Shops that run machining centres in fenced cells want to load them without a person at the door. They need a six-axis industrial robot arm with a gripper. It takes steel blanks from pallets standing all round it, sets them in the machine's vice and takes them out again. It works two shifts a day at 5 to 40 °C, in oil mist and falling chips.

Motor cases that stand out from the arm run hot. They must be screened from a casual touch and still be cooled by room air. If the power fails, the arm holds its full load where it stands. If an air hose fails, the blank stays gripped.

The maker is a machine builder with its own milling and sheet shop. It has no money for press tools, and its deburring trough takes nothing longer than 300 mm.

| Item | Target or limit |
|---|---|
| Yearly volume | 400 |
| Payload, gripper included | 100 kg, centred 200 mm ahead of the tool face and 100 mm off its axis |
| Reach, swivel axis to wrist centre | at least 2,100 mm |
| Swivel | a whole turn |
| Speed | at least 100°/s on the three main axes, 150°/s on the wrist axes |
| Repeatability | ±0.2 mm |
| Blanks | 50 to 85 mm across, up to 20 kg |
| Tool face | ISO 9409-1-125-6-M10 |
| Mass, with all that is fixed to the floor | at most 1,050 kg |
| Standing part, seen from above | within 1,200 × 1,100 mm |
| Supply | 400 V three-phase, 5 kW; air at 6 bar |
| End stops, ISO 10218-1 | catch full load at full speed on the three main axes |
| Push of a hand or knee | 250 N on covers at the foot, 50 N on motor screens |
| Works cost, controller excluded | at most €25,000 |

---

**What 100 kg asks at full stretch**

1. *Links.* Axis 2 lies 240 mm out from the swivel axis. The lower arm is 1,000 mm long. The wrist centre lies 1,050 mm along and 260 mm above axis 3, which is 1,082 mm away. With the lower arm 85° forward, reach is 240 + 1,000 × sin 85° + 1,082 = 2,318 mm.

2. *Load on axis 2.* I estimate the lower arm with its reducers at 190 kg, the elbow at 105 kg and forearm with wrist at 65 kg. Forward, axis 2 carries 9.81 × (100 × 2.49 + 190 × 0.45 + 105 × 1.1 + 65 × 1.7) = 5,500 N m. At 115°/s that is 11 kW, more than twice the supply.

**Taking the weight off axis 2**

3. *A gas spring balances the arm.* A counterweight on a 0.5 m lever would need 4,470 / (9.81 × 0.5) = 910 kg, nearly the whole mass limit. A bigger motor alone breaks the supply limit. One bought nitrogen spring, 95 mm across, pulls an eye on the arm toward an eye on the turret. Fully forward it gives about 30 kN on a 149 mm lever, 4,470 N m. That leaves axis 2 about 1,030 N m. Leaning back, the spring outweighs the arm, so I estimate the drive's worst standing load at 2,850 N m.

4. *A one-sided lower arm.* A fork would need a second bearing seat in line across each joint. One-sided, each joint is one bought reducer with its own main bearings, and the balancer fits beside the arm. The price is tilt: about 10,000 N m by estimate on axis 2's bearings, rated 11,000 N m.

**Six drives from two motor sizes**

5. *Motors.* Axes 1 to 3 share a 4.4 kW servo of 28.4 N m, axes 4 to 6 a 2 kW servo of 6.4 N m. Cycloidal reducers suit the repeatability and the shock of stopping. "Gives" is the lesser of motor (at 80% efficiency, up to half its top speed) and reducer.

| Axis | Ratio | Needs | Gives | Speed |
|---|---|---|---|---|
| 1 | 98/24 × 35.6 = 145 | about 1,600 kg m², rotor and gears included, to half speed in 0.6 s: 2,800 N m | 3,100 N m | 120°/s |
| 2 | 153 | 2,850 N m | 3,450 N m | 115°/s |
| 3 | 141 | 9.81 × (100 × 1.49 + 65 × 0.7 + 105 × 0.1) = 2,000 N m | 2,450 N m | 125°/s |
| 4 | 88/24 × 32.5 = 119 | 981 × 0.41 = 400 N m | 600 N m | 185°/s |
| 5 | 121 | 400 N m | 600 N m | 175°/s |
| 6 | 81 | 981 × 0.1 = 98 N m | 410 N m | 265°/s |

6. *Brakes.* Each motor has one. Axis 2's holds 43 × 153 = 6,580 N m, so the arm stands even if the spring loses its gas.

7. *Wrist motors sit where they work.* Concentric shafts from behind the elbow would need bevel gears and long hollow shafts, which the cost aim doesn't favour. Axis 5's motor lies across the forearm and drives by a toothed belt over 260 mm. Axis 6's lies in the wrist. The two add 6.6 × 9.81 × (0.79 + 1.05) = 119 N m to axis 3, 5% of its rating. In return, both motors' cables must pass axis 4, and those of axis 6 must pass axis 5 too.

**A whole turn, with cables and a stop**

8. *Cables run through the swivel.* Axes 1 and 4 have hollow reducers, driven by a spur stage from a motor at the side. Guide pipes with bores of 89 and 45 mm pass the 40 mm harness, which is clamped at both ends of each twisting length. A 28 mm conduit loops under the forearm to the wrist.

9. *The swivel's stop tips.* A fixed stop would take its own width out of the turn. Here a striker on the turret tips a dog 12° to either side, against one of two buffers of 3,900 J. Axes 2 and 3 have pairs of 2,700 and 1,300 J buffers.

**Castings, sheet and the floor**

10. *Main links are sand castings.* At 400 a year, patterns cost less than welding jigs and hours, and far less than dies. Base, turret, lower arm and elbow housing are ductile iron; forearm and wrist are aluminium A356, because weight there loads every joint behind it. The lower arm is a hollow box, about 230 × 105 mm at mid-length with 12 mm walls. At full stretch the spring pulls along it with 30 kN, 160 mm to its side, which bends it with 4.8 × 10⁶ / (2.5 × 10⁵) = 19 MPa there, and about 80 MPa at the edges of the harness windows, under half the iron's fatigue strength, so stiffness and casting decide the wall. Sand casting asks for draft, 3 mm of stock on machined faces, and places to clamp by.

11. *Motor screens are laser-cut sheet.* Pressed shells need dies. Four have a flat 3.04 mm face with round vents and a 1.52 mm band welded behind it; axis 4's motor has a folded hood, open at one side. Vents are 8 mm or less, and the nearest motor end lies 7 mm behind. The bands leave gaps to the castings for air and cables. These are up to about 100 mm wide. The shoulder's band is also open below, over about 250 × 170 mm, and axis 1's motor stands 100 mm out of its back, so a hand can still reach hot cases. Before release, vented sheet must cover these places and the hood's open side, but for the cables' way. Its clearance must still be checked: on the forearm to the conduit, over all of axis 5's travel; on the elbow to the balancer, over all of axis 2's and axis 3's.

12. *Floor plate.* 980 mm square and 25.4 mm thick, it weighs 0.98² × 0.0254 × 7,850 = 191 kg. Twelve M16 anchors hold it. At full stretch the arm tips with about 6,500 N m, so the outer three pull 6,500 / 0.93 / 3 = 2.3 kN each, standing.

**Holding the blank**

13. *Gripper.* A 63 mm air cylinder pulls one guided finger toward a fixed one, with 1,750 N. Its rod lies 235 mm from the pads, and the guide bushes are 268 mm apart. At friction 0.1 the pads get 1,750 / (1 + 0.2 × 235/268) = 1,490 N. Serrated pads at friction 0.3 hold 2 × 0.3 × 1,490 = 890 N, 4.5 times the weight of a 20 kg blank. Between the pads it opens to 95 mm and closes to 45 mm. Check valves on the cylinder keep the grip if a hose fails.

**Making**

- Castings: drilled for clamping (but for the wrist), milled, large iron seats ground, painted with seats masked. Before painting, edges still square are broken by hand, as they would cut a fitter's hands.
- Gears and pinions: 16MnCr5, turned, hobbed, case-hardened, bores ground.
- Pins, rings and tool flange: C45, turned. Balancer eyes, crosshead and fingers: C45, milled.
- Stop dog and striker: 42CrMo4, milled.
- Gripper box and gear cover: aluminium 6061, milled.
- Sheet covers, brackets and bars: laser-cut, bent where needed. Those over 300 mm get 0.4 mm chamfers on the mill, and edges that it leaves square, as on the motor hood's flanges, are broken by hand; the rest are tumbled. The guards' bands are too limp for the trough, so their edges are broken by hand too.
- Bought: motors, reducers, gas spring, bearings, seals, belt and pulleys, buffers, cylinder, valves, connectors.

**Assembly and service**

1. Axis 1 reducer and centre gear onto the base, turret lowered on and bolted from below, the whole onto the floor plate's pins.
2. Stop dog, guide pipe, swivel motor.
3. Balancer, empty, pinned to the turret.
4. Lower arm with both reducers; axis 2 motor; upper balancer pin; elbow housing and its motor.
5. Axis 4 gears and motor, forearm, axis 5 drive, wrist, axis 6, tool flange, conduit.
6. Charge the spring. Draw in the harness, close its saddles, fit covers and guards.
7. Gripper's back plate, then the gripper as one unit.

The battery lid lifts off with the connector hood in place. Buffers screw out after a hit. One screw tensions the belt.

**Check against the brief**

| Target | Verdict |
|---|---|
| Payload 100 kg | standing torque met on every axis but 2, where it must be worked out, as at 40 °C the spring pulls 7% more (about 3,150 of 3,450 N m); to be worked out for fatigue and tested: axis 2's main bearings (estimate 10,000 of 11,000 N m) and the elbow neck (estimate 60 MPa standing, 200 MPa at peak) |
| Reach | met, 2,318 mm |
| Whole turn | met, ±180° |
| Speed | rated 115 and 175°/s at the slowest; with full load at full stretch to be tested, as the main motors give full torque only up to half speed; axis 2's worst standing load takes 2,850 × 1.75 / 0.8 = 6,200 W at 100°/s from a 4.4 kW motor, so its short-time torque must be worked out, or the motor enlarged |
| Repeatability | to be tested |
| Blanks; hose failure | met, 45 to 95 mm; check valves |
| Tool face | met, six M10 on 125 mm, recess 80 H7 |
| Mass | met by estimate, 915 kg |
| Standing part | met, 1,055 × 980 mm over the hood |
| Supply | voltage and air met; 5 kW to be tested, and those 6,200 W need an energy store in the controller |
| Holding without power | met: 6,580 N m against 5,500 on axis 2, 43 × 141 = 6,060 against 2,000 on axis 3, at least 8 × 81 = 650 against 400 on the wrist axes |
| Two shifts, 5 to 40 °C, oil mist, chips | not shown; the sealing of motors, plugs and valves must be specified, and the life of reducers, belt and cables worked out |
| End stops | to be tested; axis 1 takes about 3,510 J by estimate, against 3,900 J, axis 2 2,600 against 2,700 and axis 3 1,300 against 1,300. The drives' push must be added, and larger buffers fitted, on axis 3 at least |
| Push on covers, screens | flat covers met, 41 MPa of DC01's 140; connector hood missed, 157 MPa at the fold of its rear flap, which 3.04 mm sheet would bring to 61 MPa; screens to be tested |
| Screened and cooled motors | faces met; missed behind and below, where bands and hood stay open; temperature with these closed to be tested |
| 400 a year, €25,000 | not costed, which must be done before release; sand patterns, laser-cut screens and the simple wrist serve both |

Weak spots I accept: the 290 mm wide gripper holds axis 5 to ±110° instead of ±125°; the balancer limits axis 3 to 205°. Two I don't accept: the model still lacks the vented sheet that must close the motors' bands and hood, and the connector hood's flap is too thin.

design.py (build123d, millimetres) builds the pieces and their assembly, and ends with product, the parts list, where each made piece names the folder of its shop programs. Its other words: bodies: what moves as one, the first standing still; joins: how the copies of a body hold; joints: a tree, each at 0 in the pose drawn; stops: copies that meet at the end of a range; loops: pins that close a linkage; couples: gears, screws, belts and cables; followers: pushed along until they touch; cables: drawn only; order: each copy with the way it comes from, and how far; show: about six seconds of the product at work; stands: false if it is held, hung or bolted down; mounted: what a wall, door or bench holds; pushed: stays until it is moved on; bends: pressed aside as the other moves; yearly: how many are made in a year; spec: the ratings, loads, sizes and flows of such a product; drives: what moves each axis; tools: tool points with their payload; tolerances: datums, sizes and fits that matter, by piece. Part 1 of 5:

FILE: design.py
"""Six-axis industrial robot, 100 kg, with gas-spring balancer, motor guards, valve group and gripper."""

import math
from bisect import bisect
from functools import cache
from itertools import accumulate

from build123d import *


# ---------------------------------------------------------------- skeleton
PLATE, PLATE_T, PLATE_R = 980, 25.4, 4  # floor plate
A2_OUT, A2_UP = 240, 525  # axis 2, from axis 1 and from the foot
LOWER_ARM = 1000  # axis 2 to axis 3
A4_UP = 260  # axis 3 to axis 4
FOREARM = 1050  # axis 3 to the wrist centre, along axis 4
WRIST = 200  # wrist centre to the tool face
SWING, LEAN, RISE, ROLL, BEND, TWIST = 4, 45, 18.3, 10, 25, -10
DRAFT, DEEP_DRAFT = 1.2, 1  # degrees, on all sand castings; on their deepest walls
STOCK = 3  # on cast faces that are machined
EDGE_BREAK, SHEET_BREAK = 1, 0.4  # chamfers on the open edges of what is too large to tumble: plate and castings; sheet, bars and the rims of joints
PLAY = 0.04  # a spigot is this much under its bore
END_PLAY = 0.3  # of what lies between two shoulders, or is clamped past its shaft's end
THIN, SHEET, THICK = 1.52, 1.9, 3.04  # gauges: the guards' bands; the connector hood; the guards' faces, motor hood and lids
PANEL_T, BRACKET_T, BAR_T = 4.76, 6.35, 9.53  # plate for the connector panel, for brackets and for bars
HOOD_R, BRACKET_R = 3, 8  # inner radii of their bends

# metric screws: pitch, clearance hole, cap head, hexagon socket, counterbore
PITCH = {3: 0.5, 4: 0.7, 5: 0.8, 6: 1, 8: 1.25, 10: 1.5, 12: 1.75, 16: 2, 20: 2.5}
CLEAR = {3: 3.4, 4: 4.5, 5: 5.5, 6: 6.6, 8: 9, 10: 11, 12: 13.5, 16: 17.5, 20: 22}
HEAD = {3: 5.5, 4: 7, 5: 8.5, 6: 10, 8: 13, 10: 16, 12: 18, 16: 24, 20: 30}
SOCKET = {3: 2.5, 4: 3, 5: 4, 6: 5, 8: 6, 10: 8, 12: 10, 16: 14, 20: 17}
COUNTERBORE = {5: 10, 6: 11, 8: 15, 10: 18, 12: 20, 16: 26, 20: 36}
TAP_DRILL = {3: 2.5, 4: 3.3, 5: 4.2, 6: 5, 8: 6.8, 10: 8.5, 12: 10.2, 16: 14, 20: 17.5}
FINE = {10: 1}  # grease ports
TOOLING, TOOLING_RECESS = 8, 16  # holes by which a casting is clamped for milling
ZERO_PIN, ZERO_MARK = 8, 4  # mastering: at zero, a pin goes through two holes on axes 1 to 3, and a bridge gauge into two marks on axes 4 to 6

UP, DOWN, NEAR, FAR, FRONT, REAR = (0, 0, 1), (0, 0, -1), (0, -1, 0), (0, 1, 0), (-1, 0, 0), (1, 0, 0)


class Sizes:
    """Named sizes that belong together."""

    def __init__(self, **sizes):
        vars(self).update(sizes)


# ---------------------------------------------------------------- places and patterns
def spot(x, y, z, way):
    """A place whose z points the given way: out of the face that a hole enters or a screw bears on."""
    return Plane((x, y, z), x_dir=(0, 1, 0) if way[0] else (1, 0, 0), z_dir=way).location


def circle(at, d, count, start=0):
    return [at * Rot(0, 0, start + 360 * k / count) * Pos(d / 2, 0, 0) for k in range(count)]


def grid(at, xs, ys):
    return [at * Pos(x, y, 0) for x in xs for y in ys]


def lifted(spots, z):
    return [s * Pos(0, 0, z) for s in spots]


def flipped(spots):
    return [s * Rot(180, 0, 0) for s in spots]


def both(size):
    return -size, size


def polar(r, degrees, x=0, y=0):
    return x + r * math.cos(math.radians(degrees)), y + r * math.sin(math.radians(degrees))


def across(y):
    """The plane through y that the side views are drawn in: sketch x is x, sketch y is z, its normal points to the near side."""
    return Plane((0, y, 0), x_dir=(1, 0, 0), z_dir=NEAR)


# ---------------------------------------------------------------- outlines and bodies
def turn_at(a, b, c):
    """The directions into and out of corner b, and the angle by which the line turns left there."""
    u, v = (Vector(*b[:2]) - Vector(*a[:2])).normalized(), (Vector(*c[:2]) - Vector(*b[:2])).normalized()
    return u, v, math.atan2(u.cross(v).Z, u.dot(v))


def outline(*corners):
    """A flat face through corners (x, y) or (x, y, radius)."""
    runs = []
    for a, b, c in zip([corners[-1], *corners], corners, [*corners[1:], corners[0]]):
        point, r = Vector(*b[:2]), b[2] if len(b) > 2 else 0
        u, v, turn = turn_at(a, b, c)
        leg = r * math.tan(abs(turn) / 2)
        runs.append((point - u * leg, point + (v - u).normalized() * (r / math.cos(turn / 2) - r), point + v * leg) if r else (point,))
    edges = []
    for run, following in zip(runs, runs[1:] + runs[:1]):
        edges += [Edge.make_three_point_arc(*run)] * 1 if len(run) > 1 else []
        edges += [Edge.make_line(run[-1], following[0])] if (following[0] - run[-1]).length > 1e-6 else []
    face = Face(Wire(edges))
    return face if face.normal_at().Z > 0 else -face


def rectangle(x0, x1, y0, y1, r=0):
    return outline((x0, y0, r), (x1, y0, r), (x1, y1, r), (x0, y1, r))


def disc(d, x=0, y=0):
    return Pos(x, y, 0) * Face(Wire.make_circle(d / 2))


def blended(faces, r):
    """The union of faces, with its inside corners rounded for the cutter."""
    face = faces[0].fuse(*faces[1:]).clean().faces()[0]
    inside = [v for v in face.vertices() if sum(face.is_inside(Vector(*polar(0.5, a, v.X, v.Y))) for a in range(5, 360, 10)) > 20]
    return face.fillet_2d(r, inside)


def link(a, ra, b, rb):
    """Two circles and the lines that touch both."""
    way = math.degrees(math.atan2(b[1] - a[1], b[0] - a[0]))
    side = math.degrees(math.acos((ra - rb) / math.dist(a, b)))
    ends = [[polar(r, way + turn, *centre) for turn in turns] for centre, r, turns in ((a, ra, (side, 180, -side)), (b, rb, (-side, 0, side)))]
    return Face(Wire([Edge.make_three_point_arc(*ends[0]), Edge.make_line(ends[0][2], ends[1][0]), Edge.make_three_point_arc(*ends[1]), Edge.make_line(ends[1][2], ends[0][0])]))


def strip(corners, t):
    """The section of bent sheet: one skin runs through the corners (x, y, radius), the metal lies on its left."""
    left = lambda u: Vector(-u.Y, u.X)
    first, last = turn_at(*corners[:3])[0], turn_at(*corners[-3:])[1]
    other = [tuple(Vector(*corners[0][:2]) + left(first) * t)[:2]]
    for a, b, c in zip(corners, corners[1:], corners[2:]):
        u, v, turn = turn_at(a, b, c)
        point = Vector(*b[:2]) + (left(u) + left(v)).normalized() * (t / math.cos(turn / 2))
        other.append((point.X, point.Y, b[2] - math.copysign(t, turn)))
    other.append(tuple(Vector(*corners[-1][:2]) + left(last) * t)[:2])
    return outline(corners[0][:2], *corners[1:-1], corners[-1][:2], *other[::-1])


def parted(plane, face, above, below, draft=DRAFT, r=0):
    """A body that is widest in the plane and has draft to both sides of it. r rounds the edges of its ends."""
    halves = [Solid.extrude_taper(f, Vector(0, 0, h), draft) for f, h in ((face, above), (-face, -below)) if h]
    if r:
        halves = [half.fillet(r, max(half.faces(), key=lambda f: abs(f.center().Z)).edges()) for half in halves]
    return plane * (halves[0].fuse(halves[1]).clean() if len(halves) > 1 else halves[0])


def turned(*profile):
    """A solid about z through (diameter, z)."""
    return Solid.revolve(Face(Wire.make_polygon([(d / 2, 0, z) for d, z in profile])), 360, Axis.Z)


def rod(d, z0, z1):
    return turned((0, z0), (d, z0), (d, z1), (0, z1))


def section(x, y0, y1, z0, z1, n, mid, slope):
    """The outline across X at x: y0 to y1 wide at height mid, z0 to z1 high. n: 2 an ellipse, 6 nearly square, (above, below) if they differ."""
    y, half, edges = (y0 + y1) / 2, (y1 - y0) / 2, []
    for high, power in zip((z1 - mid, z0 - mid), n):
        lean = min(slope * abs(high), 0.6 * half)
        turns = [k * math.pi / 400 for k in range(401)]
        rise = [abs(math.sin(t)) ** (2 / power) if 0 < k < 400 else 0 for k, t in enumerate(turns)]
        fine = [Vector(x, y + (half - lean * r) * math.copysign(abs(math.cos(t)) ** (2 / power), math.cos(t)), mid + high * r) for t, r in zip(turns, rise)]
        run = [0, *accumulate((b - a).length for a, b in zip(fine, fine[1:]))]
        marks = [(bisect(run, s := run[-1] * k / 12) - 1, s) for k in range(1, 12)]
        points = [fine[0], *(fine[i] + (fine[i + 1] - fine[i]) * ((s - run[i]) / (run[i + 1] - run[i])) for i, s in marks), fine[-1]]
        ways = [Vector(0, -lean, way * high).normalized() * (run[-1] / 12) for way in (1, -1)]
        edges.append(Edge.make_spline(points, ways, parameters=list(range(13)), scale=False))
    return Wire(edges)


def even(rows, count):
    """Rows at even steps, on curves that pass through the given ones and never overshoot them."""
    flat = [(*r[:5], *(r[5] if isinstance(r[5], tuple) else (r[5], r[5]))) for r in rows]
    steps = [b[0] - a[0] for a, b in zip(flat, flat[1:])]
    rates = [[(v - u) / h for u, v in zip(a, b)] for a, b, h in zip(flat, flat[1:], steps)]
    slopes = [rates[0], *([2 * p * q / (p + q) if p * q > 0 else 0 for p, q in zip(a, b)] for a, b in zip(rates, rates[1:])), rates[-1]]
    out = []
    for i in range(count):
        s, k = i * sum(steps) / (count - 1), 0
        while k < len(steps) - 1 and s > steps[k]:
            s, k = s - steps[k], k + 1
        t, h = s / steps[k], steps[k]
        r = [(1 + 2 * t) * (1 - t) ** 2 * a + t * (1 - t) ** 2 * h * p + t * t * (3 - 2 * t) * b + t * t * (t - 1) * h * q for a, b, p, q in zip(flat[k], flat[k + 1], slopes[k], slopes[k + 1])]
        out.append((*r[:5], (r[5], r[6])))
    return out


def body(rows, mid=0, at=Plane.XY, count=20):
    """A smooth solid along X through rows (x, y0, y1, z0, z1, n), with draft to both sides of the parting at z = mid."""
    return Solid.make_loft([at * section(*r, mid, math.tan(math.radians(1.5 * DRAFT))) for r in even(rows, count)])


def spur_gear(module, teeth, backlash=0.1):
    """The section of an involute gear, 20 degrees, with a tooth on +x."""
    pitch = module * teeth / 2
    base, tip, root = pitch * math.cos(math.radians(20)), pitch + module, pitch - 1.25 * module
    involute = lambda r: math.tan(math.acos(min(base / r, 1))) - math.acos(min(base / r, 1))
    half = lambda r: math.degrees((math.pi * module / 2 - backlash) / (2 * pitch) + involute(pitch) - involute(r))
    low = max(base, root)
    radii = [low, (low + tip) / 2 - 0.15 * module, tip]
    edges = []
    for k in range(teeth):
        middle = 360 * k / teeth
        rising, falling = ([polar(r, middle + side * half(r)) for r in radii] for side in (-1, 1))
        feet = polar(root, middle + half(root)), polar(root, middle + 360 / teeth - half(root))
        edges += [Edge.make_three_point_arc(*rising), Edge.make_line(rising[2], falling[2]), Edge.make_three_point_arc(*falling[::-1]), Edge.make_line(*feet)]
        if base > root:
            edges += [Edge.make_line(falling[0], feet[0]), Edge.make_line(feet[1], polar(low, middle + 360 / teeth - half(low)))]
    return Face(Wire(edges))


# ---------------------------------------------------------------- machined features
CUTS = []  # every machined feature is noted here as it is drawn; the machining programs take places and sizes from it


def cut(tool, spots, **feature):
    CUTS.append(Sizes(spots=spots, **feature))
    add([s * tool for s in spots], mode=Mode.SUBTRACT)


def drill_point(d, angle=140):
    return d / 2 / math.tan(math.radians(angle / 2))


def drilled(spots, d, depth, angle=140):
    """Holes of full diameter to depth, with the drill's point: 140 degrees on the mill, 118 in a jig."""
    cut(turned((0, 2), (d, 2), (d, -depth), (0, -depth - drill_point(d, angle))), spots, kind="drill", d=d, depth=depth, angle=angle)


def reamed(spots, d, depth):
    core, bottom = round(d) - (0.3 if d < 13 else 0.5), depth + 1.5
    cut(turned((0, 2), (d, 2), (d, -depth), (core, -depth), (core, -bottom), (0, -bottom - drill_point(core))), spots, kind="ream", d=d, depth=depth, bottom=bottom, core=core)


def tapped(spots, m, depth, fine=False):
    """Threads to depth, drilled two pitches deeper."""
    core, pitch = (m - FINE[m], FINE[m]) if fine else (TAP_DRILL[m], PITCH[m])
    bottom = depth + 2 * pitch
    cut(turned((0, 2), (m, 2), (m, -depth), (core, -depth), (core, -bottom), (0, -bottom - drill_point(core))), spots, kind="tap", d=m, depth=depth, bottom=bottom, core=core, pitch=pitch)


def sunk(spots, d, depth):
    """Flat-bottomed counterbores and spot faces."""
    cut(rod(d, -depth, 2), spots, kind="sink", d=d, depth=depth)


def bored(at, d, depth, core=0, fit=False):
    """A round seat or recess, milled into a hole of diameter core. A fit is H7 and has a lead-in."""
    tool = turned((0, 0), (d + 1.6, 0), (d, -0.8), (d, -depth), (0, -depth)) if fit else rod(d, -depth, 0)
    cut(tool, [at], kind="bore", d=d, depth=depth, core=core, fit=fit)


def chamfered(at, d):
    """The lead-in at the far mouth of a seat."""
    cut(turned((0, 0), (d + 1.6, 0), (d, -0.8), (0, -0.8)), [at], kind="lead", d=d)


def levelled(at, d, core=0, stock=STOCK + 2):
    """A round face: the stock above it goes, out to diameter d."""
    bored(at * Pos(0, 0, stock), d, stock, core)


def faced(at, length, width, stock=STOCK + 2):
    """An open pad, face-milled along its x."""
    cut(Solid.extrude(rectangle(*both(length / 2), *both(width / 2)), (0, 0, stock)), [at], kind="face", length=length, width=width, stock=stock)


def pocketed(at, face, depth):
    cut(Solid.extrude(face, (0, 0, -depth)), [at], kind="pocket", face=face, depth=depth)


def grooved(at, wire):
    """The groove for an O-ring that follows the wire."""
    inner, outer = sorted((wire.offset_2d(side * GROOVE_W / 2) for side in (-1, 1)), key=lambda w: w.length)
    cut(Solid.extrude(Face(outer, [inner]), (0, 0, -GROOVE)), [at], kind="groove", wire=wire, depth=GROOVE)


def slotted(at, length):
    """A straight groove along x."""
    cut(Solid.extrude(link((-length / 2, 0), GROOVE_W / 2, (length / 2, 0), GROOVE_W / 2), (0, 0, -GROOVE)), [at], kind="slot", length=length, depth=GROOVE)


def stepped(at, d, depth, out):
    """Leaves a spigot of diameter d standing: all round it goes, out to diameter out."""
    cut(turned((d, 0), (out, 0), (out, -depth), (d, -depth)), [at], kind="step", d=d, depth=depth, out=out)


def bevelled(at, size):
    """A chamfer round the outermost faces on that side."""
    rims = [face.outer_wire() for face in faces().group_by(Axis(at.position, Plane(at).z_dir), tol_digits=3)[-1]]
    CUTS.extend(Sizes(spots=[at], kind="bevel", wire=at.inverse() * rim, depth=size) for rim in rims)
    chamfer([edge for rim in rims for edge in rim.edges()], size)


def rim_broken(at, d, size=SHEET_BREAK):
    """Breaks the outer edge of a round face."""
    cut(turned((d - 4 * size, size), (d + 2 * size, size), (d + 2 * size, -2 * size)), [at], kind="bevel", wire=disc(d).outer_wire(), depth=size)


def edge_broken(start, end, way, out):
    """Breaks a straight edge of sheet, between the face that looks that way and the one that looks out."""
    middle, length, size = (Vector(start) + Vector(end)) / 2, math.dist(start, end), SHEET_BREAK
    wedge = Solid.extrude(Plane.YZ.offset(-length / 2) * outline((-2 * size, size), (size, -2 * size), (size, size)), (length, 0, 0))
    cut(wedge, [Plane(middle, x_dir=Vector(out).cross(Vector(way)), z_dir=way).location], kind="edge", length=length, depth=size)


def vents_broken(at, middle, columns, rows, pitch, d):
    """Breaks the mouths of a field of vents, row by row along x."""
    cone = turned((0, 1), (d + 2 * SHEET_BREAK + 2, 1), (d - 2, -SHEET_BREAK - 1), (0, -SHEET_BREAK - 1))
    starts = grid(at * Pos(*middle), (-(columns - 1) / 2 * pitch,), [(k - (rows - 1) / 2) * pitch for k in range(rows)])
    cut(Compound([Pos(k * pitch, 0, 0) * cone for k in range(columns)]), starts, kind="vents", d=d, count=columns, pitch=pitch, depth=SHEET_BREAK)


def back_faced(at, d, core):
    """The rear face of a flange of diameter d, cut from its front side down to diameter core."""
    cut(turned((core, 0), (d + 4, 0), (d + 4, -10), (core, -10)), [at], kind="back", d=d, core=core)


def screwed(spots, m, depth, head):
    """Counterbores of that depth for cap screws, and their clearance holes."""
    sunk(spots, COUNTERBORE[m], head)
    drilled(lifted(spots, -head), CLEAR[m], depth - head + 1)


def slab(plane, face, thickness):
    """The body of a piece that is milled from a block."""
    CUTS.append(Sizes(spots=[plane.location], kind="slab", face=face, depth=thickness))
    extrude(plane * face, thickness, dir=plane.z_dir)


def revolved(*profile):
    """The body of a turned piece, about z, through (diameter, z)."""
    CUTS.append(Sizes(spots=[Location()], kind="turn", profile=profile))
    revolve(Face(Wire.make_polygon([(d / 2, 0, z) for d, z in profile])), Axis.Z)


def sheet(plane, face, thickness):
    extrude(plane * face, thickness, dir=plane.z_dir)


def pierced(spots, d, depth=15):
    """Holes that the laser cuts, or that a bought part comes with."""
    add([s * rod(d, -depth, 1) for s in spots], mode=Mode.SUBTRACT)


def vented(face, middle, columns, rows, pitch, d):
    holes = [Pos(middle[0] + (i - (columns - 1) / 2) * pitch, middle[1] + (k - (rows - 1) / 2) * pitch, 0) * Wire.make_circle(d / 2) for i in range(columns) for k in range(rows)]
    return Face(face.outer_wire(), holes)


# AC servos. Origin: the flange's face; the shaft points to +z, both plugs to +x.
MAIN_MOTOR = Sizes(
    name="AC servo motor 176 mm square, 4.4 kW, 28.4 N m up to half of its top speed of 3000 rpm, 400 V 15 A, with shaft seal, 24 V brake 43 N m and absolute encoder",
    side=176, corner=234, flange=20, frame=150, brake=(150, 200), encoder=(100, 245), rotor=(100, 95), pilot=114.3, circle=200, m=12, plug=26,
    shaft=35, shaft_end=72, end_m=10, key=(10, 8, 50), key_deep=5, grams=(13500, 6500, 2600, 400))
WRIST_MOTOR = Sizes(
    name="AC servo motor 100 mm square, 2 kW, 6.4 N m up to 0.6 of its top speed of 5000 rpm, 400 V 7 A, with shaft seal, 24 V brake 8 N m and absolute encoder",
    side=100, corner=132, flange=12, frame=115, brake=(80, 150), encoder=(64, 180), rotor=(56, 75), pilot=95, circle=115, m=6, plug=18,
    shaft=19, shaft_end=45, end_m=6, key=(6, 6, 25), key_deep=3.5, grams=(4000, 1600, 800, 200))
PILOT_H, COLLAR_H = 4, 6  # a motor's pilot and the shoulder of its shaft
KEY_GAP = 0.3  # over a key's back

# Cycloidal reducers. Origin: the carrier's face on the input side; the output lies toward +z.
# carrier, waist, body, bore: diameters; case: from, to; flange: diameter, from, to; screws: circle, count, thread, first angle; port: place and angle of the grease inlet
# dowel: the diameter of a diamond pin, its angle on the case's screw circle, its circle and angle on the carrier
A1 = Sizes(name="hollow cycloidal reducer 3136 N m, 35.6:1, 440 x 150, with main bearings 20600 N m", ratio=35.6, height=150, carrier=344, waist=328, bore=132, spigot=258, dowel=(10, 270, 300, 285),
           body=380, case=(13, 150), flange=(448, 92, 137), case_screws=(410, 18, 12, 0), screws=(300, 12, 16, 90), sink=18, oring=378, port=(394, 112, 110), grams=(30000, 46000, 3000))
A2 = Sizes(name="cycloidal reducer 4900 N m, 153:1, 325 x 149, with main bearings 11000 N m and end cover", ratio=153, height=137, carrier=245, waist=215, bore=62, spigot=110, dowel=(10, 90, 170, 0),
           body=284, case=(6, 144), flange=(325, 10, 35), case_screws=(304, 16, 12, 11.25), screws=(170, 12, 16, 15), sink=18, oring=190, port=(325, 22.5, 0), grams=(20000, 35000, 3900))
A3 = Sizes(name="cycloidal reducer 2450 N m, 141:1, 280 x 104, with main bearings 4500 N m", ratio=141, height=104, carrier=190, waist=172, bore=52, spigot=110, dowel=(8, 90, 150, 0),
           body=228, case=(6, 98), flange=(280, 10, 35), case_screws=(254, 16, 12, 11.25), screws=(150, 16, 12, 11.25), sink=16, oring=124, port=(280, 22.5, 0), grams=(12000, 14500, 700))
A4 = Sizes(name="hollow cycloidal reducer 640 N m, 32.5:1, 254 x 81, closed, with crossed roller main bearing 5000 N m", ratio=32.5, height=75, carrier=152, waist=140, bore=84, spigot=110, dowel=(8, 90, 160, 0),
           body=170, case=(3, 72), flange=(254, 28, 42), case_screws=(230, 12, 10, 15), screws=(160, 12, 10, 15), sink=9, oring=174, grams=(9000, 8000, 900))
A5 = Sizes(name="cycloidal reducer 600 N m, 121:1, 183 x 62, sealed and greased for life, with main bearings 2000 N m and input shaft", ratio=121, height=62, carrier=124, waist=112, bore=38, spigot=60, dowel=(6, 0, 74, 0),
           body=150, case=(0, 58), flange=(183, 40, 52), case_screws=(167, 12, 8, 15), screws=(96, 12, 10, 15), sink=11, grams=(3400, 4600, 350))
A6 = Sizes(name="cycloidal reducer 412 N m, 81:1, 166 x 62, greased for life, with main bearings 1660 N m and motor flange", ratio=81, height=62, carrier=120, waist=114, bore=33, spigot=50, dowel=(6, 90, 102, 180),
           body=134, case=(0, 58), flange=(166, 40, 52), case_screws=(150, 8, 8, 22.5), screws=(102, 12, 8, 15), sink=9, grams=(3700, 3500, 220))
A4_BEARING, A4_THREAD = (190, 230, 25), 18  # the main bearing of axis 4, inside the elbow housing: roller circle, outside, width; tapped holes in its inner ring
END_COVER, END_COVER_SCREWS = 5, (262, 8)  # closes the case of axes 2 and 4; that of axis 2 is screwed on after the carrier's bolts
PILOT = Sizes(bearing=(25, 47, 12), balls=(6.35, 10), grams=(38, 26, 14), z=77)  # ball bearing 6005 in that cover: it carries the far end of the input gear
SPIGOT_H, REGISTER_H, OUTPUT_THREAD, A6_ADAPTER, A1_TOP, A1_LAND = 5, 12, 20, 22, 390, 16
GEAR_BACKLASH = 0.1

# spur stages into the hollow reducers; z as in the reducer, the gears lie at minus these distances
A1_GEARS = Sizes(module=2.5, wheel=98, pinion=24, seat=6, wide=25, sleeve=120, sleeve_bore=104, pipe=100, bearing=(150, 190, 20), balls=(10, 31), kn=61, grams=(530, 470, 145), key=(10, 8, 32), key_deep=5, motor=78, pinion_hub=50, pinion_wide=28)
A4_GEARS = Sizes(module=2, wheel=88, pinion=24, seat=21, wide=18, sleeve=76, sleeve_bore=60, pipe=56, bearing=(100, 125, 13), balls=(6.25, 33), kn=18.3, grams=(140, 130, 40), key=(8, 7, 20), key_deep=4, motor=67, pinion_hub=36, pinion_wide=20)
for stage in (A1_GEARS, A4_GEARS):
    stage.centres = stage.module * (stage.wheel + stage.pinion) / 2
    stage.bearing_at = stage.seat + stage.wide + 3
    stage.top = stage.bearing_at + stage.bearing[2]

INPUT_SEAL, CORD, GROOVE = (50, 72, 8), 3, 2.4  # lip seal of axes 2 and 3; O-rings and the depth of their face grooves
GROOVE_W, BOLT_RING, SEAL_RING = 4, (18, 2, 1.5), (14, 10.2, 1)  # a groove's width; O-ring round a bolt: bore, cord, recess; copper ring under a plug
INPUT_GEARS = {2: (50, 310, 260), 3: (50, 102, 50), 6: (32, 56, 30)}  # by axis: diameter, end, length of its screw
END_THREAD, END_WASHER, WASHER_T, DOWEL_L = 24, {10: (40, 10.5, 1.5), 6: (25, 6.4, 1.5)}, 1.6, 24
M10_WASHER, DOWEL_HOLE = (20, 10.5, 2), DOWEL_L / 2 + 1
PIN_PRESS, PIN_PLAY = 0.04, 0.02  # of a locating pin's shank and head in their H7 holes
PULLEY_TEETH, BELT_TEETH, BELT_PITCH, BELT_W = 44, 148, 5, 25  # HTD 5M
PULLEY_HUB, PULLEY_FLANGE, PULLEY_D = 8, 2, PULLEY_TEETH * BELT_PITCH / math.pi - 1.14
BELT_CENTRES = (BELT_TEETH - PULLEY_TEETH) * BELT_PITCH / 2

# Crash buffers, turned in by their bodies and renewed after a hit, and rectangular connectors of sizes 24 B, 16 B and 10 B: cut-out, half the pitches of the screws
SWIVEL_BUFFER = Sizes(name="Swivel stop buffer", d=60, length=65, stroke=40, joules=3900, m=12, grams=185)
LARGE_BUFFER = Sizes(name="Stop buffer", d=50, length=65, stroke=40, joules=2700, m=12, grams=130)
SMALL_BUFFER = Sizes(name="Elbow stop buffer", d=40, length=50, stroke=30, joules=1300, m=10, grams=65)
BUFFER_STUD, BUFFER_GAP = 10, 4  # the gap is left at the end of an axis's range
POWER_SOCKET, SIGNAL_SOCKET, WRIST_SOCKET = Sizes(cut=(108, 35), screw=(65, 16)), Sizes(cut=(82, 35), screw=(51.5, 16)), Sizes(cut=(60, 35), screw=(41.5, 16))
SOCKET_BACK, SOCKET_FLANGE, SOCKET_FLOOR, SOCKET_H = 12, 4, 12, 27


def grease_port(unit):
    d, z, angle = unit.port
    return Rot(0, 0, angle) * spot(d / 2 - 1, 0, z, REAR)


def motor_screws(motor, at):
    """Where the screws enter the face that the motor stands on."""
    return flipped(circle(at, motor.circle, 4, 45))


def case_screws(unit, at, z):
    d, count, m, start = unit.case_screws
    return circle(at * Pos(0, 0, z), d, count, start)


def carrier_screws(unit, at, z):
    d, count, m, start = unit.screws
    return circle(at * Pos(0, 0, z), d, count, start)[unit is A1:]  # axis 1 has none at the pinion


def case_dowel(unit, at):
    """On the face of the link that the case is screwed to."""
    spots = circle(at, unit.case_screws[0], 1, unit.dowel[1])
    return lifted(spots, unit.flange[1]) if unit in (A5, A6) else flipped(lifted(spots, unit.flange[2]))


def carrier_dowel(unit, at):
    """On the face of the link that the carrier is screwed to."""
    spots = circle(at, unit.dowel[2], 1, unit.dowel[3])
    return flipped(lifted(spots, unit.height)) if unit in (A5, A6) else spots


def socket_screws(socket, at):
    return grid(at, both(socket.screw[0]), both(socket.screw[1]))


def buffer_seats(stop, axis):
    """The two flanks of the horn beside axis 2 or 3. Each buffer lies along the circle that the arm's lug runs on."""
    return [axis * Rot(0, -stop.angle - side * stop.spread, 0) * spot(stop.r, STOP_Y + 2 + stop.buffer.d / 2, -side * stop.buffer.length / 2, way) for side, way in ((-1, DOWN), (1, UP))]


def horn_top(stop):
    return STOP_Y + stop.buffer.d + 4


def zero_hole(stop, axis, y):
    x, z = polar(stop.r + stop.buffer.d / 3, stop.angle)
    return [axis * spot(x, y, z, FAR)]


# ---------------------------------------------------------------- base: z = 0 is the foot
ANCHOR_EDGE, ANCHOR_INNER, ANCHOR_L = 440, 255, PLATE_T + 3
ANCHORS = [spot(x, y, PLATE_T, UP) for x in (-ANCHOR_EDGE, 0, ANCHOR_EDGE) for y in (-ANCHOR_EDGE, 0, ANCHOR_EDGE) if x or y] + grid(Pos(0, 0, PLATE_T), both(ANCHOR_INNER), both(ANCHOR_INNER))
FOOT, FOOT_T, FOOT_BOLT = 220, 28, (195, 150)
FOOT_BOLTS = grid(Pos(0, 0, FOOT_T - 1), both(FOOT_BOLT[0]), both(FOOT_BOLT[1])) + grid(Pos(0, 0, FOOT_T - 1), both(FOOT_BOLT[1]), both(FOOT_BOLT[0]))
FOOT_TOOLING = grid(Pos(0, 0, FOOT_T + 1), both(178), both(178))
FOOT_DOWELS, FOOT_NOTCHES = circle(Pos(), 484, 2, 31), circle(spot(0, 0, -STOCK, DOWN), 544, 4, 45)
BASE_H, BASE_D, BASE_BORE, BASE_PILOT = 75, 394, 340, 370
A1_Z = BASE_H + A1.flange[2]  # the carrier's face
A1_AT = spot(0, 0, A1_Z, DOWN)
SIDE_BOSS, SIDE_Y, SIDE_H = 80, -232, 70
SIDE_SCREWS = grid(spot(0, SIDE_Y, SIDE_H / 2, NEAR), both(SIDE_BOSS - 10), both(SIDE_H / 2 - 9))
BOX_X, BOX_W, BOX_H = (266, 372), 122, 160  # the terminal box at the rear: from, to; half its width; height
TUNNEL_FLOOR, TUNNEL_H, TUNNEL_STEP_D = 10, (50, 78), 494  # from the box to the bore: its heights under the reducer's lugs and outside them
LID_X, LID_W = 317, 102
LID_SCREWS = grid(Pos(LID_X, 0, BOX_H), both(38), both(92))
HOOD_X, HOOD_W = (297, 565), 124
HOOD_SCREWS = grid(Pos(0, 0, BOX_H), (314, 350), both(112))
PANEL_AT = spot(BOX_X[1], 0, BOX_H / 2, REAR)  # the connector plate
PANEL_SCREWS = grid(PANEL_AT, both(111), both(55))
SOCKETS = grid(PANEL_AT * Pos(0, 0, PANEL_T), (0,), (-34, 20))
SOCKET_SCREWS = socket_screws(POWER_SOCKET, SOCKETS[0]) + socket_screws(SIGNAL_SOCKET, SOCKETS[1])
AIR_INLET, AIR_INLET_D, AIR_INLET_L = PANEL_AT * Pos(83, -20, PANEL_T), 14, 22
SADDLE_W, SADDLE_T, SADDLE_FOOT, BUNDLE = 20, 2, 12, 40  # clamps of the harness, and its diameter
SADDLE_HOLES = both(BUNDLE / 2 + SADDLE_FOOT)
BASE_SADDLE, BASE_EARTH, LUG_T = Pos(297, 0, TUNNEL_FLOOR) * Rot(0, 0, 90), Pos(335, -62, TUNNEL_FLOOR) * Rot(0, 0, 90), 1.7
BOARD, BOARD_T, BOARD_HOLES, BOARD_POST = (56, 68), 1.6, (23, 29), 10
BOARD_AT = spot(LID_X, 40, BOX_H - BOARD_POST, DOWN)  # hangs under the lid
BATTERY_AT, BATTERY_TRAY, BATTERY = spot(LID_X, -38, BOX_H, DOWN), (52, 78, 35), (45, 52, 30)
BATTERY_ROOM, BATTERY_PAD = (46, 53, 32), (45.8, 52.8, 3)  # a foam pad, squeezed by a third, holds the pack against the lid
BATTERY_SCREWS = grid(BATTERY_AT, (0,), both(33))
# stop of axis 1, on the far side: the turret's striker tips a dog over against one of two buffers, so that a whole turn stays free
DOG_AT, DOG_T, DOG_PLAY, DOG_L, DOG_HUB, DOG_FLANK, DOG_LEAN = spot(0, 226, 32, FAR), 36, 0.25, 193, 22, 48, 12
DOG_SCREW, DOG_SCREW_IN = (25, 60, 36, 16, 27, 20, 12), 23.5  # ISO 7379: shoulder, its length, head, its height, length and size of the thread, socket; how far the shoulder is let in
STOP_BED, STOP_HORN, STOP_SLOT = (118, 150, 70), (172, 215, 278), 72  # half the width, from y, height; to x, from y, to y; half the dog's room
A1_BUFFERS = [spot(side * (DOG_FLANK + SWIVEL_BUFFER.length), 246, 132, way) for side, way in ((-1, REAR), (1, FRONT))]
A1_ZERO = (-146, 240)

# ---------------------------------------------------------------- turret: z = 0 is the foot
DECK_D, DECK = 460, (240, 272)
NECK_D, DOME_D, DOME_Z = 424, 236, 285
DECK_TOOLING = circle(Pos(0, 0, DECK[1]), DECK_D - 18, 4, 45)
A1_MOTOR = spot(0, -A1_GEARS.centres, A1_Z + A1_GEARS.motor, DOWN)
MOTOR_PAD = (-96, 136, -250)  # x from, x to, near end
STRIKER_AT, STRIKER_W, STRIKER_H, STRIKER_NOSE = spot(0, -DOG_AT.position.Y, 260, NEAR), 88, 56, (18, 190)  # let into the pad; the nose's radius and its lowest z
STRIKER_T, STRIKER_IN = 40, 24  # it stands out of its pocket, and so stays on the dog to the end of the buffer's stroke
STRIKER_SCREWS = grid(STRIKER_AT, both(24), (0,))
PIPE_AT, PIPE_L, PIPE_FLANGE, PIPE_FLANGE_T, PIPE_PLAY = Pos(0, 0, DOME_Z), 225, 124, 6, 0.15
PIPE_SCREWS = circle(PIPE_AT, 112, 4, 45)
PIPE_SADDLE = spot(15, 0, 322, FRONT)  # holds the harness upright over the pipe, on a bracket under two of the pipe's screws
PIPE_BRACKET_W, PIPE_BRACKET_X = 92, 46
COLUMN = [(-212, 250, 10), (-116, 250, 10), (-116, 440, 200), (-136, 619, 50), (-344, 619, 50), (-344, 432, 60), (-228, 330, 60)]
COLUMN_ROOM = [(-192, 292, 12), (-134, 292, 12), (-134, 440, 180), (-152, 601, 34), (-326, 601, 34), (-326, 440, 42), (-210, 338, 70)]
JOINT_Y, WALL_Y = 90, 84  # the carriers of axes 2 and 3 seat here, on a boss that stands out of the wall
A1_GREASE = [spot(*polar(108, 75), DOME_Z, UP)]
A2_MOTOR = spot(-A2_OUT, -130, A2_UP, FAR)
A2_AT = spot(-A2_OUT, JOINT_Y, A2_UP, FAR)
LIFT_LUG, LIFT_EYE, LIFT_EYE_D, LIFT_RIM = [(76, 262), (226, 262), (196, 350, 40), (236, 425, 34), (122, 487, 18)], (188, 404), 34, (66, 17)
A2_AXIS, A2_RANGE = Pos(-A2_OUT, 0, A2_UP), (-85 - LEAN, 65 - LEAN)
A2_STOP = Sizes(buffer=LARGE_BUFFER, r=203, angle=306, spread=16)  # a cast horn with a buffer to each side: their circle, the horn's angle, theirs from it
A2_STOP.swing = [A2_STOP.angle + LEAN + end for end in A2_RANGE]  # where the horn stands on the arm at the ends of the range
SHOULDER_GUARD_Y, SHOULDER_GUARD_DEEP = -420, 255
SHOULDER_GUARD = [(139, 318, 15), (185, 364, 15), (185, 635, 15), (90, 735, 15), (-3, 735, 150), (-380, 634, 135), (-380, 431, 135), (-126, 318, 40)]
SHOULDER_VENTS = ((-106, 542), 15, 10, 17.5, 8)  # middle, columns, rows, pitch, hole
BRACKET_X, BRACKET_W, BRACKET_TOP = (-76, 114), 36, 378
BRACKET_FACE_Z, BRACKET_FOOT_Z = (329, 348), (245, 268)
SHOULDER_GUARD_SCREWS = [spot(x, SHOULDER_GUARD_Y + THICK, z, NEAR) for x in BRACKET_X for z in BRACKET_FACE_Z]
BRACKET_SCREWS = [spot(x, MOTOR_PAD[2], z, NEAR) for x in BRACKET_X for z in BRACKET_FOOT_Z]
# angle bracket; its foot lies on z = 0 toward +x, its leg stands on x = 0
ANGLE_FOOT, ANGLE_LEG, ANGLE_MIDDLE = 60, 100, 58
ANGLE_SCREWS = grid(Pos(), (29, 49), (0,))
ANGLE_HOLES = [spot(0, 0, ANGLE_MIDDLE + z, FRONT) for z in SADDLE_HOLES]
GUARD_SLOPE = math.degrees(math.atan2(SHOULDER_GUARD[7][1] - SHOULDER_GUARD[6][1], SHOULDER_GUARD[7][0] - SHOULDER_GUARD[6][0]))
GUARD_STAY = spot(SHOULDER_GUARD[6][0], A2_MOTOR.position.Y, SHOULDER_GUARD[6][1], NEAR) * Rot(0, 0, GUARD_SLOPE) * Pos(190, THIN, 0) * Rot(0, 0, 90)
DECK_SADDLE = Pos(60, 175, DECK[1] - 6)

# ---------------------------------------------------------------- balancer: x runs from the lower eye to the upper, y = 0 is its middle
BALANCER_Y = 22
LOW_EYE, HIGH_EYE = (-192, 669), (194, 889)  # on the turret; on the lower arm
EYE_R, EYE_W, EYE_PRESS, EYE_BEARING = 46, 56, 0.04, (40, 62, 28, 22)  # GE 40: bore, outside, inner and outer ring's width
PIVOT_RING_D, RING_T = 72, 16
PIN_GRIP = EYE_BEARING[2] + 2 * RING_T
LUG_Y, EAR_Y = (-45, BALANCER_Y - PIN_GRIP / 2), (BALANCER_Y + PIN_GRIP / 2, 176)
PIN_FLANGE, PIN_FLANGE_T, PIN_CIRCLE, PIN_END_CIRCLE, RETAINER = 68, 8, 55, 22, (48, 6)
LOW_PIN, HIGH_PIN = spot(LOW_EYE[0], LUG_Y[0], LOW_EYE[1], NEAR), spot(HIGH_EYE[0], EAR_Y[1], HIGH_EYE[1], FAR)
YOKE_W, YOKE_H = 84, 112  # between the side bars; between the tie bars
SIDE_BAR_SCREWS = [(85, z) for z in both(19)] + [(375, z) for z in both(39)]
SIDE_BAR = [(70, -32, 6), (104, -32, 6), (112, -27, 6), (330, -27, 30), (362, -52, 10), (389, -52, 6)]
LOW_EYE_BLOCK = (62, 98, 32)
GAS_FLANGE, GAS_END, GAS_D, GAS_ROD, GAS_CAP = (358, 416), 692, 95, 45, 28
GAS_PLUGS = [spot(406, -YOKE_W / 2, z, NEAR) for z in (-24, 24, 42)]
CROSSHEAD = (140, 178)
TIE_W, TIE_SCREW_Y, HIGH_EYE_BLOCK, HIGH_EYE_SCREW = 56, 14, (-62, -30), -48
GAS_PISTON, GAS_STROKE, GAS_VALVE, EYE_BALL = (468, 492), (-45, 165), spot(GAS_END - 14, -GAS_D / 2, -6, NEAR), 53
GAS_BORE, GAS_PORT_D, GAS_PORTS = 80, 10, circle(spot(GAS_PISTON[1], 0, 0, REAR), 62, 4)  # the piston only guides the rod: ports make one gas room of its two sides
BELLOWS_D, BELLOWS_FOLDS = (52, 66), 8

# ---------------------------------------------------------------- lower arm: z runs from axis 2 to axis 3
ARM_Y, ARM_PARTING = JOINT_Y + A2.flange[2], 160
ARM_PLANE = Plane((0, 0, 0), x_dir=UP, z_dir=FAR)
ARM_ROWS = [(20, -168, 168, 129, 232, (5, 7)), (130, -112, 156, 129, 236, (4, 7)), (240, -80, 153, 129, 238, (3.6, 7)), (430, -72, 158, 129, 234, (3.4, 7)),
            (620, -75, 160, 129, 226, (3.4, 7)), (840, -92, 160, 129, 216, (3.6, 7)), (985, -140, 144, 129, 211, (4.5, 7))]
ARM_ROOM = [(136, -96, 142, 142, 223, (4, 6)), (240, -67, 141, 141, 226, (3.6, 6)), (430, -60, 146, 141, 222, (3.4, 6)), (620, -63, 148, 141, 214, (3.4, 6)), (840, -79, 147, 141, 204, (3.6, 6)), (888, -91, 144, 142, 201, (3.8, 6))]
ARM_WINDOWS, ARM_WINDOW_D = [(38, 255, 325), (42, 660, 745)], 72  # the harness goes in and out on the far side
ARM_SADDLES = [spot(x, y, z, FAR) * Rot(0, 0, 180) for x, y, z in ((38, 250, 198), (42, 221, 802))]
ARM_PADS = [(-68, 46, -21, 13), (-46, 46, -13, 13)]  # under the saddles; the first has the earth point too
ARM_EARTH = ARM_SADDLES[0] * Pos(-54, 0, 0) * Rot(0, 0, -90)
A3_RANGE = (-50, 155)
A3_STOP = Sizes(buffer=SMALL_BUFFER, r=175, angle=132, spread=14)  # as on axis 2
A3_STOP.swing = [A3_STOP.angle + LEAN - RISE - end for end in A3_RANGE[::-1]]
HUBS = [Sizes(unit=A2, stop=A2_STOP, z=0, d=348, rim=202, far=246, cap=324), Sizes(unit=A3, stop=A3_STOP, z=LOWER_ARM, d=300, rim=182, far=218, cap=274)]
for hub in HUBS:
    hub.at = spot(0, JOINT_Y, hub.z, FAR)
    hub.cap_circle = hub.cap - 20
    hub.cap_screws, hub.cap_holes = circle(spot(0, hub.far, hub.z, FAR), hub.cap_circle, 8, 0), circle(Pos(0, 0, THICK), hub.cap_circle, 8)
STOP_Y, LUG_BACK, LUG_ROOT = 90, 176, 36  # the lugs that meet the buffers: from y, to y, degrees along the hub
LUG_R, EAR_R = 1, 2  # the rounded edges of the arm's lugs and ears
LUGS = [(hub, side, end + side * hub.stop.spread) for hub in HUBS for side, end in zip((-1, 1), hub.stop.swing)]
ARM_TOOLING = [spot(x, LUG_BACK, z, FAR) for x, z in [*(polar(A2_STOP.r + 17, angle + side * 14) for _, side, angle in LUGS[:2]), polar(164, A3_STOP.angle, 0, LOWER_ARM)]] + [spot(171, EAR_Y[1] + STOCK, 834, FAR)]
ARM_HOLE = (-22, 640)

# ---------------------------------------------------------------- elbow: the origin is on axis 3, the forearm points to -x
A3_AT, A3_MOTOR = spot(0, JOINT_Y, 0, FAR), spot(0, JOINT_Y - 25, 0, FAR)
ELBOW_PLATE = [(116, -84, 10), (116, 84, 10), (88, 112, 10), (-62, 112, 20), (-108, 174, 8), (-152, 185), (-214, 185), (-214, 128, 60), (-116, -60, 60), (-84, -116, 20), (84, -116, 10)]
ELBOW_WEB = [(-215, 215), (-215, 150, 60), (-121, -46, 7), (-121, 138, 8), (-147.5, 146, 16), (-147.5, 215)]  # with the plate, the neck under the roll housing
ELBOW_GUSSET, ELBOW_GUSSET_Y = [(-215, 232), (-215, 132, 40), (-176, 112, 10), (-128, 128, 5), (-124, 156, 5), (-147.5, 186, 30), (-147.5, 232)], 118  # ties it to the stop's horn
ELBOW_WEB_Y, ELBOW_POST = -124, (-150, -121, 26, 90)
ELBOW_BAY = [(-130, -150), (150, -150), (150, 100), (-100, 100, 12), (-100, -62, 6), (-130, -62)]
ELBOW_POCKET, ELBOW_POCKET_Y = [(-122, 46, 5), (-122, 100, 10), (-160, 106, 10)], (-26, 50)  # cores out the heart of the neck, where it bears least
ROLL_X, ROLL_D, ROLL_LOBE = (-216, -147), 256, 68  # the roll housing and the lobe round the pinion
A4_AT = spot(-190, 0, A4_UP, FRONT)
COVER_X = A4_AT.position.X + A4_GEARS.motor  # the gear cover's rear face
ROLL_OUTLINE = ((0, 0), ROLL_D / 2, (-A4_GEARS.centres, 0), ROLL_LOBE)
A4_MOTOR = spot(COVER_X, -A4_GEARS.centres, A4_UP, FRONT)
GEAR_ROOM_X, GEAR_ROOM_D, COVER_PILOT = -172, 188, 196
COVER_AT = spot(ROLL_X[1], 0, A4_UP, REAR)
COVER_SCREWS = [COVER_AT * Pos(*polar(113, a), 0) for a in (0, 55, 105, 150, 210, 255, 305)]
COVER_DOWELS = [COVER_AT * Pos(*polar(113, 80), 0)]  # only clocks the cover: its pilot centres it
COVER_GREASE = [spot(COVER_X, *polar(76, a, 0, A4_UP), REAR) for a in (70, 290)]
COVER_SEAL = (101, 37, 12)  # the radii that its O-ring follows
HARNESS_BRACKET = spot(COVER_X, 80, A4_UP + 70, REAR) * Rot(0, 0, -90)
ELBOW_SADDLE = HARNESS_BRACKET * spot(0, 0, ANGLE_MIDDLE, FRONT) * Rot(0, 0, 90)
TUBE_AT, TUBE_L, TUBE_FLANGE = spot(COVER_X, 0, A4_UP, REAR), 140, 84
TUBE_SCREWS = circle(TUBE_AT, 70, 3, 0)
ROLL_TOOLING = [COVER_AT * Pos(*polar(112, a), STOCK) for a in (27, 128, 232)]
A4_ZERO = spot(ROLL_X[0] + 12, ROLL_D / 2, A4_UP, FAR)
ELBOW_GUARD_Y, ELBOW_GUARD_DEEP = -190, 150
ELBOW_GUARD = [(-118, -83, 14), (-83, -118, 14), (83, -118, 14), (118, -83, 14), (118, 83, 14), (83, 118, 14), (-83, 118, 14)]
ELBOW_TAB = [(-112, 89, 3), (-146, 89, 6), (-146, 38, 10), (-118, -20, 10)]
ELBOW_GUARD_SCREWS = [spot(-134, ELBOW_GUARD_Y + THICK, z, NEAR) for z in (42, 74)]
ELBOW_BAND_TAB, ELBOW_BAND_SCREW = (-25, 25, WALL_Y - 2), spot(0, WALL_Y - 11, ELBOW_GUARD[1][1] + THIN, DOWN)
ELBOW_VENTS = ((0, 0), 9, 9, 18, 8)
MOTOR_HOOD_X, MOTOR_HOOD_Y, MOTOR_HOOD_Z = 188, (-185, -46), (158, 320)
MOTOR_HOOD_SIDES, MOTOR_HOOD_FLANGE = (COVER_X + 9, MOTOR_HOOD_X - 9), 44  # its long walls from x, to x; the width of its flanges
MOTOR_HOOD_END = [z - side * (HOOD_R + THICK + 1) for z, side in zip(MOTOR_HOOD_Z, (-1, 1))]  # its end wall from z, to z
MOTOR_HOOD_SCREWS = [spot(COVER_X, y, MOTOR_HOOD_Z[1] + 20, REAR) for y in (-58, -78)] + [spot(COVER_X, -66, MOTOR_HOOD_Z[0] + 20, REAR)]
VALVE_WALL_Y, VALVE_SHELF_Z = -135, 366
VALVE_BRACKET_SCREWS = [spot(ROLL_X[0], -158, z, FRONT) for z in (250, 288)]
VALVE_AT = spot(-250, -176, VALVE_SHELF_Z, UP)
VALVE_SCREWS = grid(VALVE_AT, both(42), both(14))
VALVE_PEGS = [spot(-36, 0, 14, UP), spot(-36, 14, 104, UP), spot(10, 0, 104, UP), spot(18, 17, 148, UP)]  # node, terminal box, coils and knob plug in here
VALVE_PORTS, NODE_PORT = [spot(30, y, z, REAR) for y, z in ((-10, 79), (10, 79), (0, 25))], spot(-58, 20, 90, FRONT)
POST_AT = spot(-182, -30, A4_UP + ROLL_D / 2 + 3, UP)  # the input module's post
POST_SCREWS, POST_H, POST_W = grid(POST_AT, (-14,), both(12)), 90, 50
MODULE_AT = POST_AT * Pos(18, 0, POST_H)
MODULE_SCREWS, MODULE_PORTS = grid(MODULE_AT, (16, 42), (0,)), [spot(70, y, 14, REAR) for y in (-18, 0, 18)] + [spot(-68, -12, 14, FRONT)]

# ---------------------------------------------------------------- forearm: x is axis 4
ROOT_X = A4_AT.position.X - A4.flange[2]
ROOT_T, ROOT_D = 18, 254
A4_CASE = spot(A4_AT.position.X, 0, 0, FRONT)
FOREARM_ROWS = [(-1046, 70, 176, -106, 106, (3.4, 4.5)), (-930, 30, 178, -101, 98, (3.2, 3.8)), (-820, -25, 174, -103, 100, (2.8, 3.1)), (-710, -72, 152, -106, 104, 2.6), (-620, -80, 110, -86, 91, 2.2),
                (-540, -77, 84, -74, 81, 2), (-450, -75, 75, -73, 77, 2), (-360, -85, 85, -84, 87, 2), (-240, -100, 100, -100, 100, 2)]
FOREARM_ROOM = [(-915, 88, 114, -76, 76, 3.6), (-820, 44, 114, -90, 86, 3.4), (-710, -12, 116, -92, 90, 3), (-620, -44, 98, -75, 80, 2.3), (-540, -66, 74, -64, 71, 2),
                (-450, -66, 66, -64, 68, 2), (-360, -75, 75, -74, 77, 2), (-262, -81, 81, -81, 81, 2)]
FOREARM_FLAT = [(-1200, 83), (-915, 83, 120), (-720, -14, 600), (-440, -129), (-200, -129), (-200, 220), (-1200, 220)]  # what the scoop for the wrist leaves, seen from above
RING_D, RING_Y = 232, 82
WRIST_Y = RING_Y - 3
A5_AT = spot(-FOREARM, WRIST_Y + A5.height, 0, NEAR)

A5_MOTOR_X, BELT_FLOOR, BELT_COVER_Y = BELT_CENTRES - FOREARM, 128, 184
A5_MOTOR = spot(A5_MOTOR_X, BELT_FLOOR, 0, FAR)
A5_PULLEY = spot(-FOREARM, BELT_FLOOR, 0, FAR)
BELT_ROOM = [(-1102, -44, 40), (-890, -66, 60), (-700, -66, 16), (-700, 66, 16), (-890, 66, 60), (-1102, 44, 40)]
BELT_RIM = [(-1116, -57, 52), (-890, -80, 70), (-686, -80, 42), (-686, 80, 42), (-890, 80, 70), (-1116, 57, 52)]
BELT_COVER_SCREWS = [spot(x, BELT_COVER_Y, side * z, FAR) for x, z in ((-1075, 54), (-960, 66), (-840, 73), (-736, 73)) for side in (-1, 1)]
MOTOR_PLATE, MOTOR_PLATE_T, MOTOR_PLATE_SCREWS, MOTOR_PLATE_SLIDE = (164, 120), 6.35, grid(A5_MOTOR, both(70), both(46)), 2
TENSION_TAB, TENSION_SCREW = (30, 38, 24), spot(-688, BELT_FLOOR + 28, 0, REAR)  # a screw through the belt room's rim draws the plate by a tab: width, height, depth of its reliefs
FOREARM_GUARD_Y, FOREARM_GUARD_DEEP, FOREARM_GUARD_X, FOREARM_GUARD_H = -68, 98, (-905, -677), 67
FOREARM_TAB = (-606, 23)
BAND_RELIEF = (-832, 20, 6)  # the band's front end is cut back for the conduit: to x, from y, corner radius
FOREARM_GUARD_SCREWS = [spot(-617, FOREARM_GUARD_Y + THICK, z, NEAR) for z in both(13)]
FOREARM_FLOOR, GUARD_POST_D = 116, 12.7
MOTOR_PLATE_LOW, MOTOR_PLATE_HIGH = ([s for s in MOTOR_PLATE_SCREWS if side * s.position.Z > 0] for side in (-1, 1))
GUARD_POSTS = lifted(MOTOR_PLATE_HIGH, FOREARM_FLOOR - BELT_FLOOR)  # on the motor plate's upper screws, out of the conduit's sweep
FOREARM_VENTS = ((-795, 0), 8, 7, 13, 6.5)
FOREARM_LUG, FOREARM_LUG_Y, FOREARM_EYE = [(-690, 0), (-520, 0), (-520, 60), (-548, 130, 22), (-690, 90)], -26, (-567, 100)
FOREARM_PADS = (-668, -16)
FOREARM_TOOLING = [spot(-FOREARM + 96, RING_Y - STOCK - 2, z, NEAR) for z in both(42)] + [spot(FOREARM_EYE[0], FOREARM_LUG_Y - 10, FOREARM_EYE[1], NEAR)]
SOCKET_AT, SOCKET_PAD = spot(-624, 128, 0, FAR) * Rot(0, 0, 90), (100, 50)  # the wrist's conduit plugs in here; its x points down
PLUG_HOOD, CONDUIT_D, GLAND_H = (73, 43, 82), 28, 24
PLUG_MOUTH, PLUG_INSERT = spot(PLUG_HOOD[0] / 2 + GLAND_H, 0, 60, REAR), 31
CLAMP_AT, CLAMP, CLAMP_WALL = spot(-530, 56, 0, NEAR) * Rot(0, 0, 90), (64, 54, 28), 20  # holds the harness where its twist ends: width, height, height of its eye
CLAMP_SCREWS = flipped(grid(CLAMP_AT, both(22), (0,)))
FOREARM_ZEROS = [spot(ROOT_X - ROOT_T / 2, ROOT_D / 2, 0, FAR), spot(-FOREARM, RING_Y + 10, -RING_D / 2, DOWN)]  # axes 4 and 5

# ---------------------------------------------------------------- wrist: the origin is the wrist centre, the tool points to -x
NOSE_D, NOSE_X, NOSE_FLAT = 176, (-175, -72), (-152, 76)
DRUM_D, DRUM_Y, BAY_Y, BAY_H = 230, 26, 55, 60
CHEEK_ROWS = [(-84, -70, 74, -84, 84, 2.4), (-20, -5, 74, -98, 98, 3.5), (40, 30, 74, -92, 92, 4)]
A5_CARRIER = spot(0, WRIST_Y + A5.height, 0, NEAR)
FLANGE_D, FLANGE_T = 180, 22
A6_AT = spot(FLANGE_T + A6.height - WRIST, 0, 0, FRONT)
A6_MOTOR = A6_AT * Pos(0, 0, -A6_ADAPTER) * Rot(0, 0, 180)
WRIST_GUARD_Y, WRIST_GUARD_DEEP = -105, 124
WRIST_GUARD = [(-72, -107), (-36, -123, 50), (123, -123, 119), (123, 123, 119), (-32, 123, 60), (-72, 98)]
WRIST_TAB = (-114, 48)
WRIST_GUARD_SCREWS = [spot(-103, WRIST_GUARD_Y + THICK, z, NEAR) for z in both(35)]
WRIST_VENTS = ((6, 0), 6, 9, 17.5, 8)
NOTCH_Z = -81  # the gland lies deep in the drum, so that the conduit has the length for all of axis 5
WRIST_GLAND, GLAND_HOLE, GLAND_SCREW, GLAND_FLANGE = spot(-10, 40, NOTCH_Z, DOWN), 34, 27, 5  # the hole passes the motor's plugs
WRIST_BAND_SCREW = spot(-12, 7, WRIST_GUARD[1][1] + THIN, DOWN)
A5_ZERO = spot(0, 69, -DRUM_D / 2, DOWN)
A6_ZERO, NOSE_SLOT = spot(NOSE_X[0] + 3, -NOSE_D / 2, 0, NEAR), spot(-149, -NOSE_D / 2, 0, NEAR) * Rot(0, 0, 90)
NOSE_HOLE = Rot(40, 0, 0) * spot(-119, 0, NOSE_D / 2, UP)
# the hose bracket hangs from the boss of the guard's tab, and passes outside the forearm's guard
HOSE_BRACKET_X, HOSE_BRACKET_Y, HOSE_BRACKET_Z = (-190, -116, -88, -76), (-112, -74), (-140, -122, -66, -56)
HOSE_BRACKET_SCREWS = [spot(HOSE_BRACKET_X[1] + 9, y, HOSE_BRACKET_Z[3], DOWN) for y in (-95, -81)]
HOSE_SADDLE, HOSE_SADDLE_SCREW, HOSE_D, HOSE_EYE = Pos(-144, sum(HOSE_BRACKET_Y) / 2, HOSE_BRACKET_Z[1]) * Rot(0, 0, 90), 14.5, 6, (22, -98)
ISO_CIRCLE, ISO_BORE, ISO_RIM, ISO_DEEP, ISO_PIN = 125, 80, 160, 8, 10  # tool flange ISO 9409-1-125-6-M10: recess H7, rim h8, pin hole H7

# ---------------------------------------------------------------- gripper: the origin is the tool face, the fingers point to -x
TOOL_FACE = spot(0, 0, 0, FRONT)
ISO_SCREWS, ISO_DOWEL = circle(TOOL_FACE, ISO_CIRCLE, 6, 30), circle(TOOL_FACE, ISO_CIRCLE, 1, 0)
BLOCK_W, BLOCK_H, BLOCK_L, BACK_T, CHEEK_T = 145, 110, 146, 20, 22  # half the width, half the height, length
CHEEK_SCREWS = [spot(0, y, z, REAR) for y in both(BLOCK_W - CHEEK_T / 2) for z in (-80, 0, 80)]
GUIDE_X, GUIDE_Z, GUIDE_D, GUIDE_L, BUSH = -124, 36, 25, 370, (28, 20)
CYLINDER = Sizes(side=75.5, length=99, holes=56.5, m=6, rod=16, rod_m=10, rod_thread=20, stroke=50)  # compact cylinder ISO 21287, 63 x 50
CYLINDER_AT = spot(-66, -BLOCK_W + CHEEK_T, 0, NEAR)
CYLINDER_SCREWS = grid(spot(-66, CHEEK_T - BLOCK_W, 0, FAR), both(CYLINDER.holes / 2), both(CYLINDER.holes / 2))
CARRIER_Y, CARRIER_T = -236, 32
CARRIER = [(-22, -58, 6), (-22, 58, 6), (-84, 58, 10), (-90, 68, 6), (-152, 68, 6), (-152, -68, 6), (-90, -68, 6), (-84, -58, 10)]
ROD_OUT = CYLINDER_AT.position.Y - CARRIER_Y - CARRIER_T - END_PLAY
SHOULDER_SCREW = (12, 50, 18, 9, 16, 10, 6)  # joins rod and carrier with play; its sizes are listed as the stop dog's
FINGER, FINGER_X, FINGER_BEVEL = 32, (-22, -302), 5
FINGER_SCREW, ROD_SCREW = spot(-122, CARRIER_Y - FINGER, 0, NEAR), spot(-66, CARRIER_Y - FINGER, 0, NEAR)
CARRIER_SCREWS = [spot(x, CARRIER_Y, side * z, NEAR) for x, z in ((-34, 49), (-34, 30), (-82, 49), (-82, 30), (-102, 58), (-142, 58)) for side in (-1, 1)]
CARRIER_HOLES = [spot(-58, CARRIER_Y, z, NEAR) for z in both(49)]
GUIDES = [spot(GUIDE_X, CARRIER_Y, z, NEAR) for z in both(GUIDE_Z)]
CARRIER_PLATE_T, BLOCK_PLATE_T, FRONT_X, FRONT_T = 12, 15, -138, 16
PLATE_Z = BLOCK_H - BLOCK_PLATE_T / 2
PLATE_SCREWS = [spot(0, y, z, REAR) for y in both(70) for z in both(PLATE_Z)]
FRONT_SCREWS = [spot(FRONT_X - FRONT_T, y, z, FRONT) for y in both(70) for z in both(PLATE_Z)]
LAP_W = BLOCK_W - 4  # the front plate laps over both cheeks, and its dowels line up their bushes
LAP_SCREWS, LAP_DOWELS = ([spot(-BLOCK_L, y, z, FRONT) for y in both(BLOCK_W - CHEEK_T / 2) for z in both(high)] for high in (60, 90))
BOX_DOWELS = [spot(-BACK_T, CHEEK_T / 2 - BLOCK_W, z, FRONT) for z in both(40)]
JAW = [(-266, 50, 4), (-324, 50, 4), (-324, -14, 10), (-316, -60, 8), (-276, -60, 8), (-266, -14, 10)]
FINGER_SIDE = [(FINGER_X[0], 20, 6), (-132, 20, 8), (-142, 15, 12), (-282, 15, 10), (FINGER_X[1], 6, 6)]
JAW_T, JAW_SCREW_X = 12, (-274, -288)
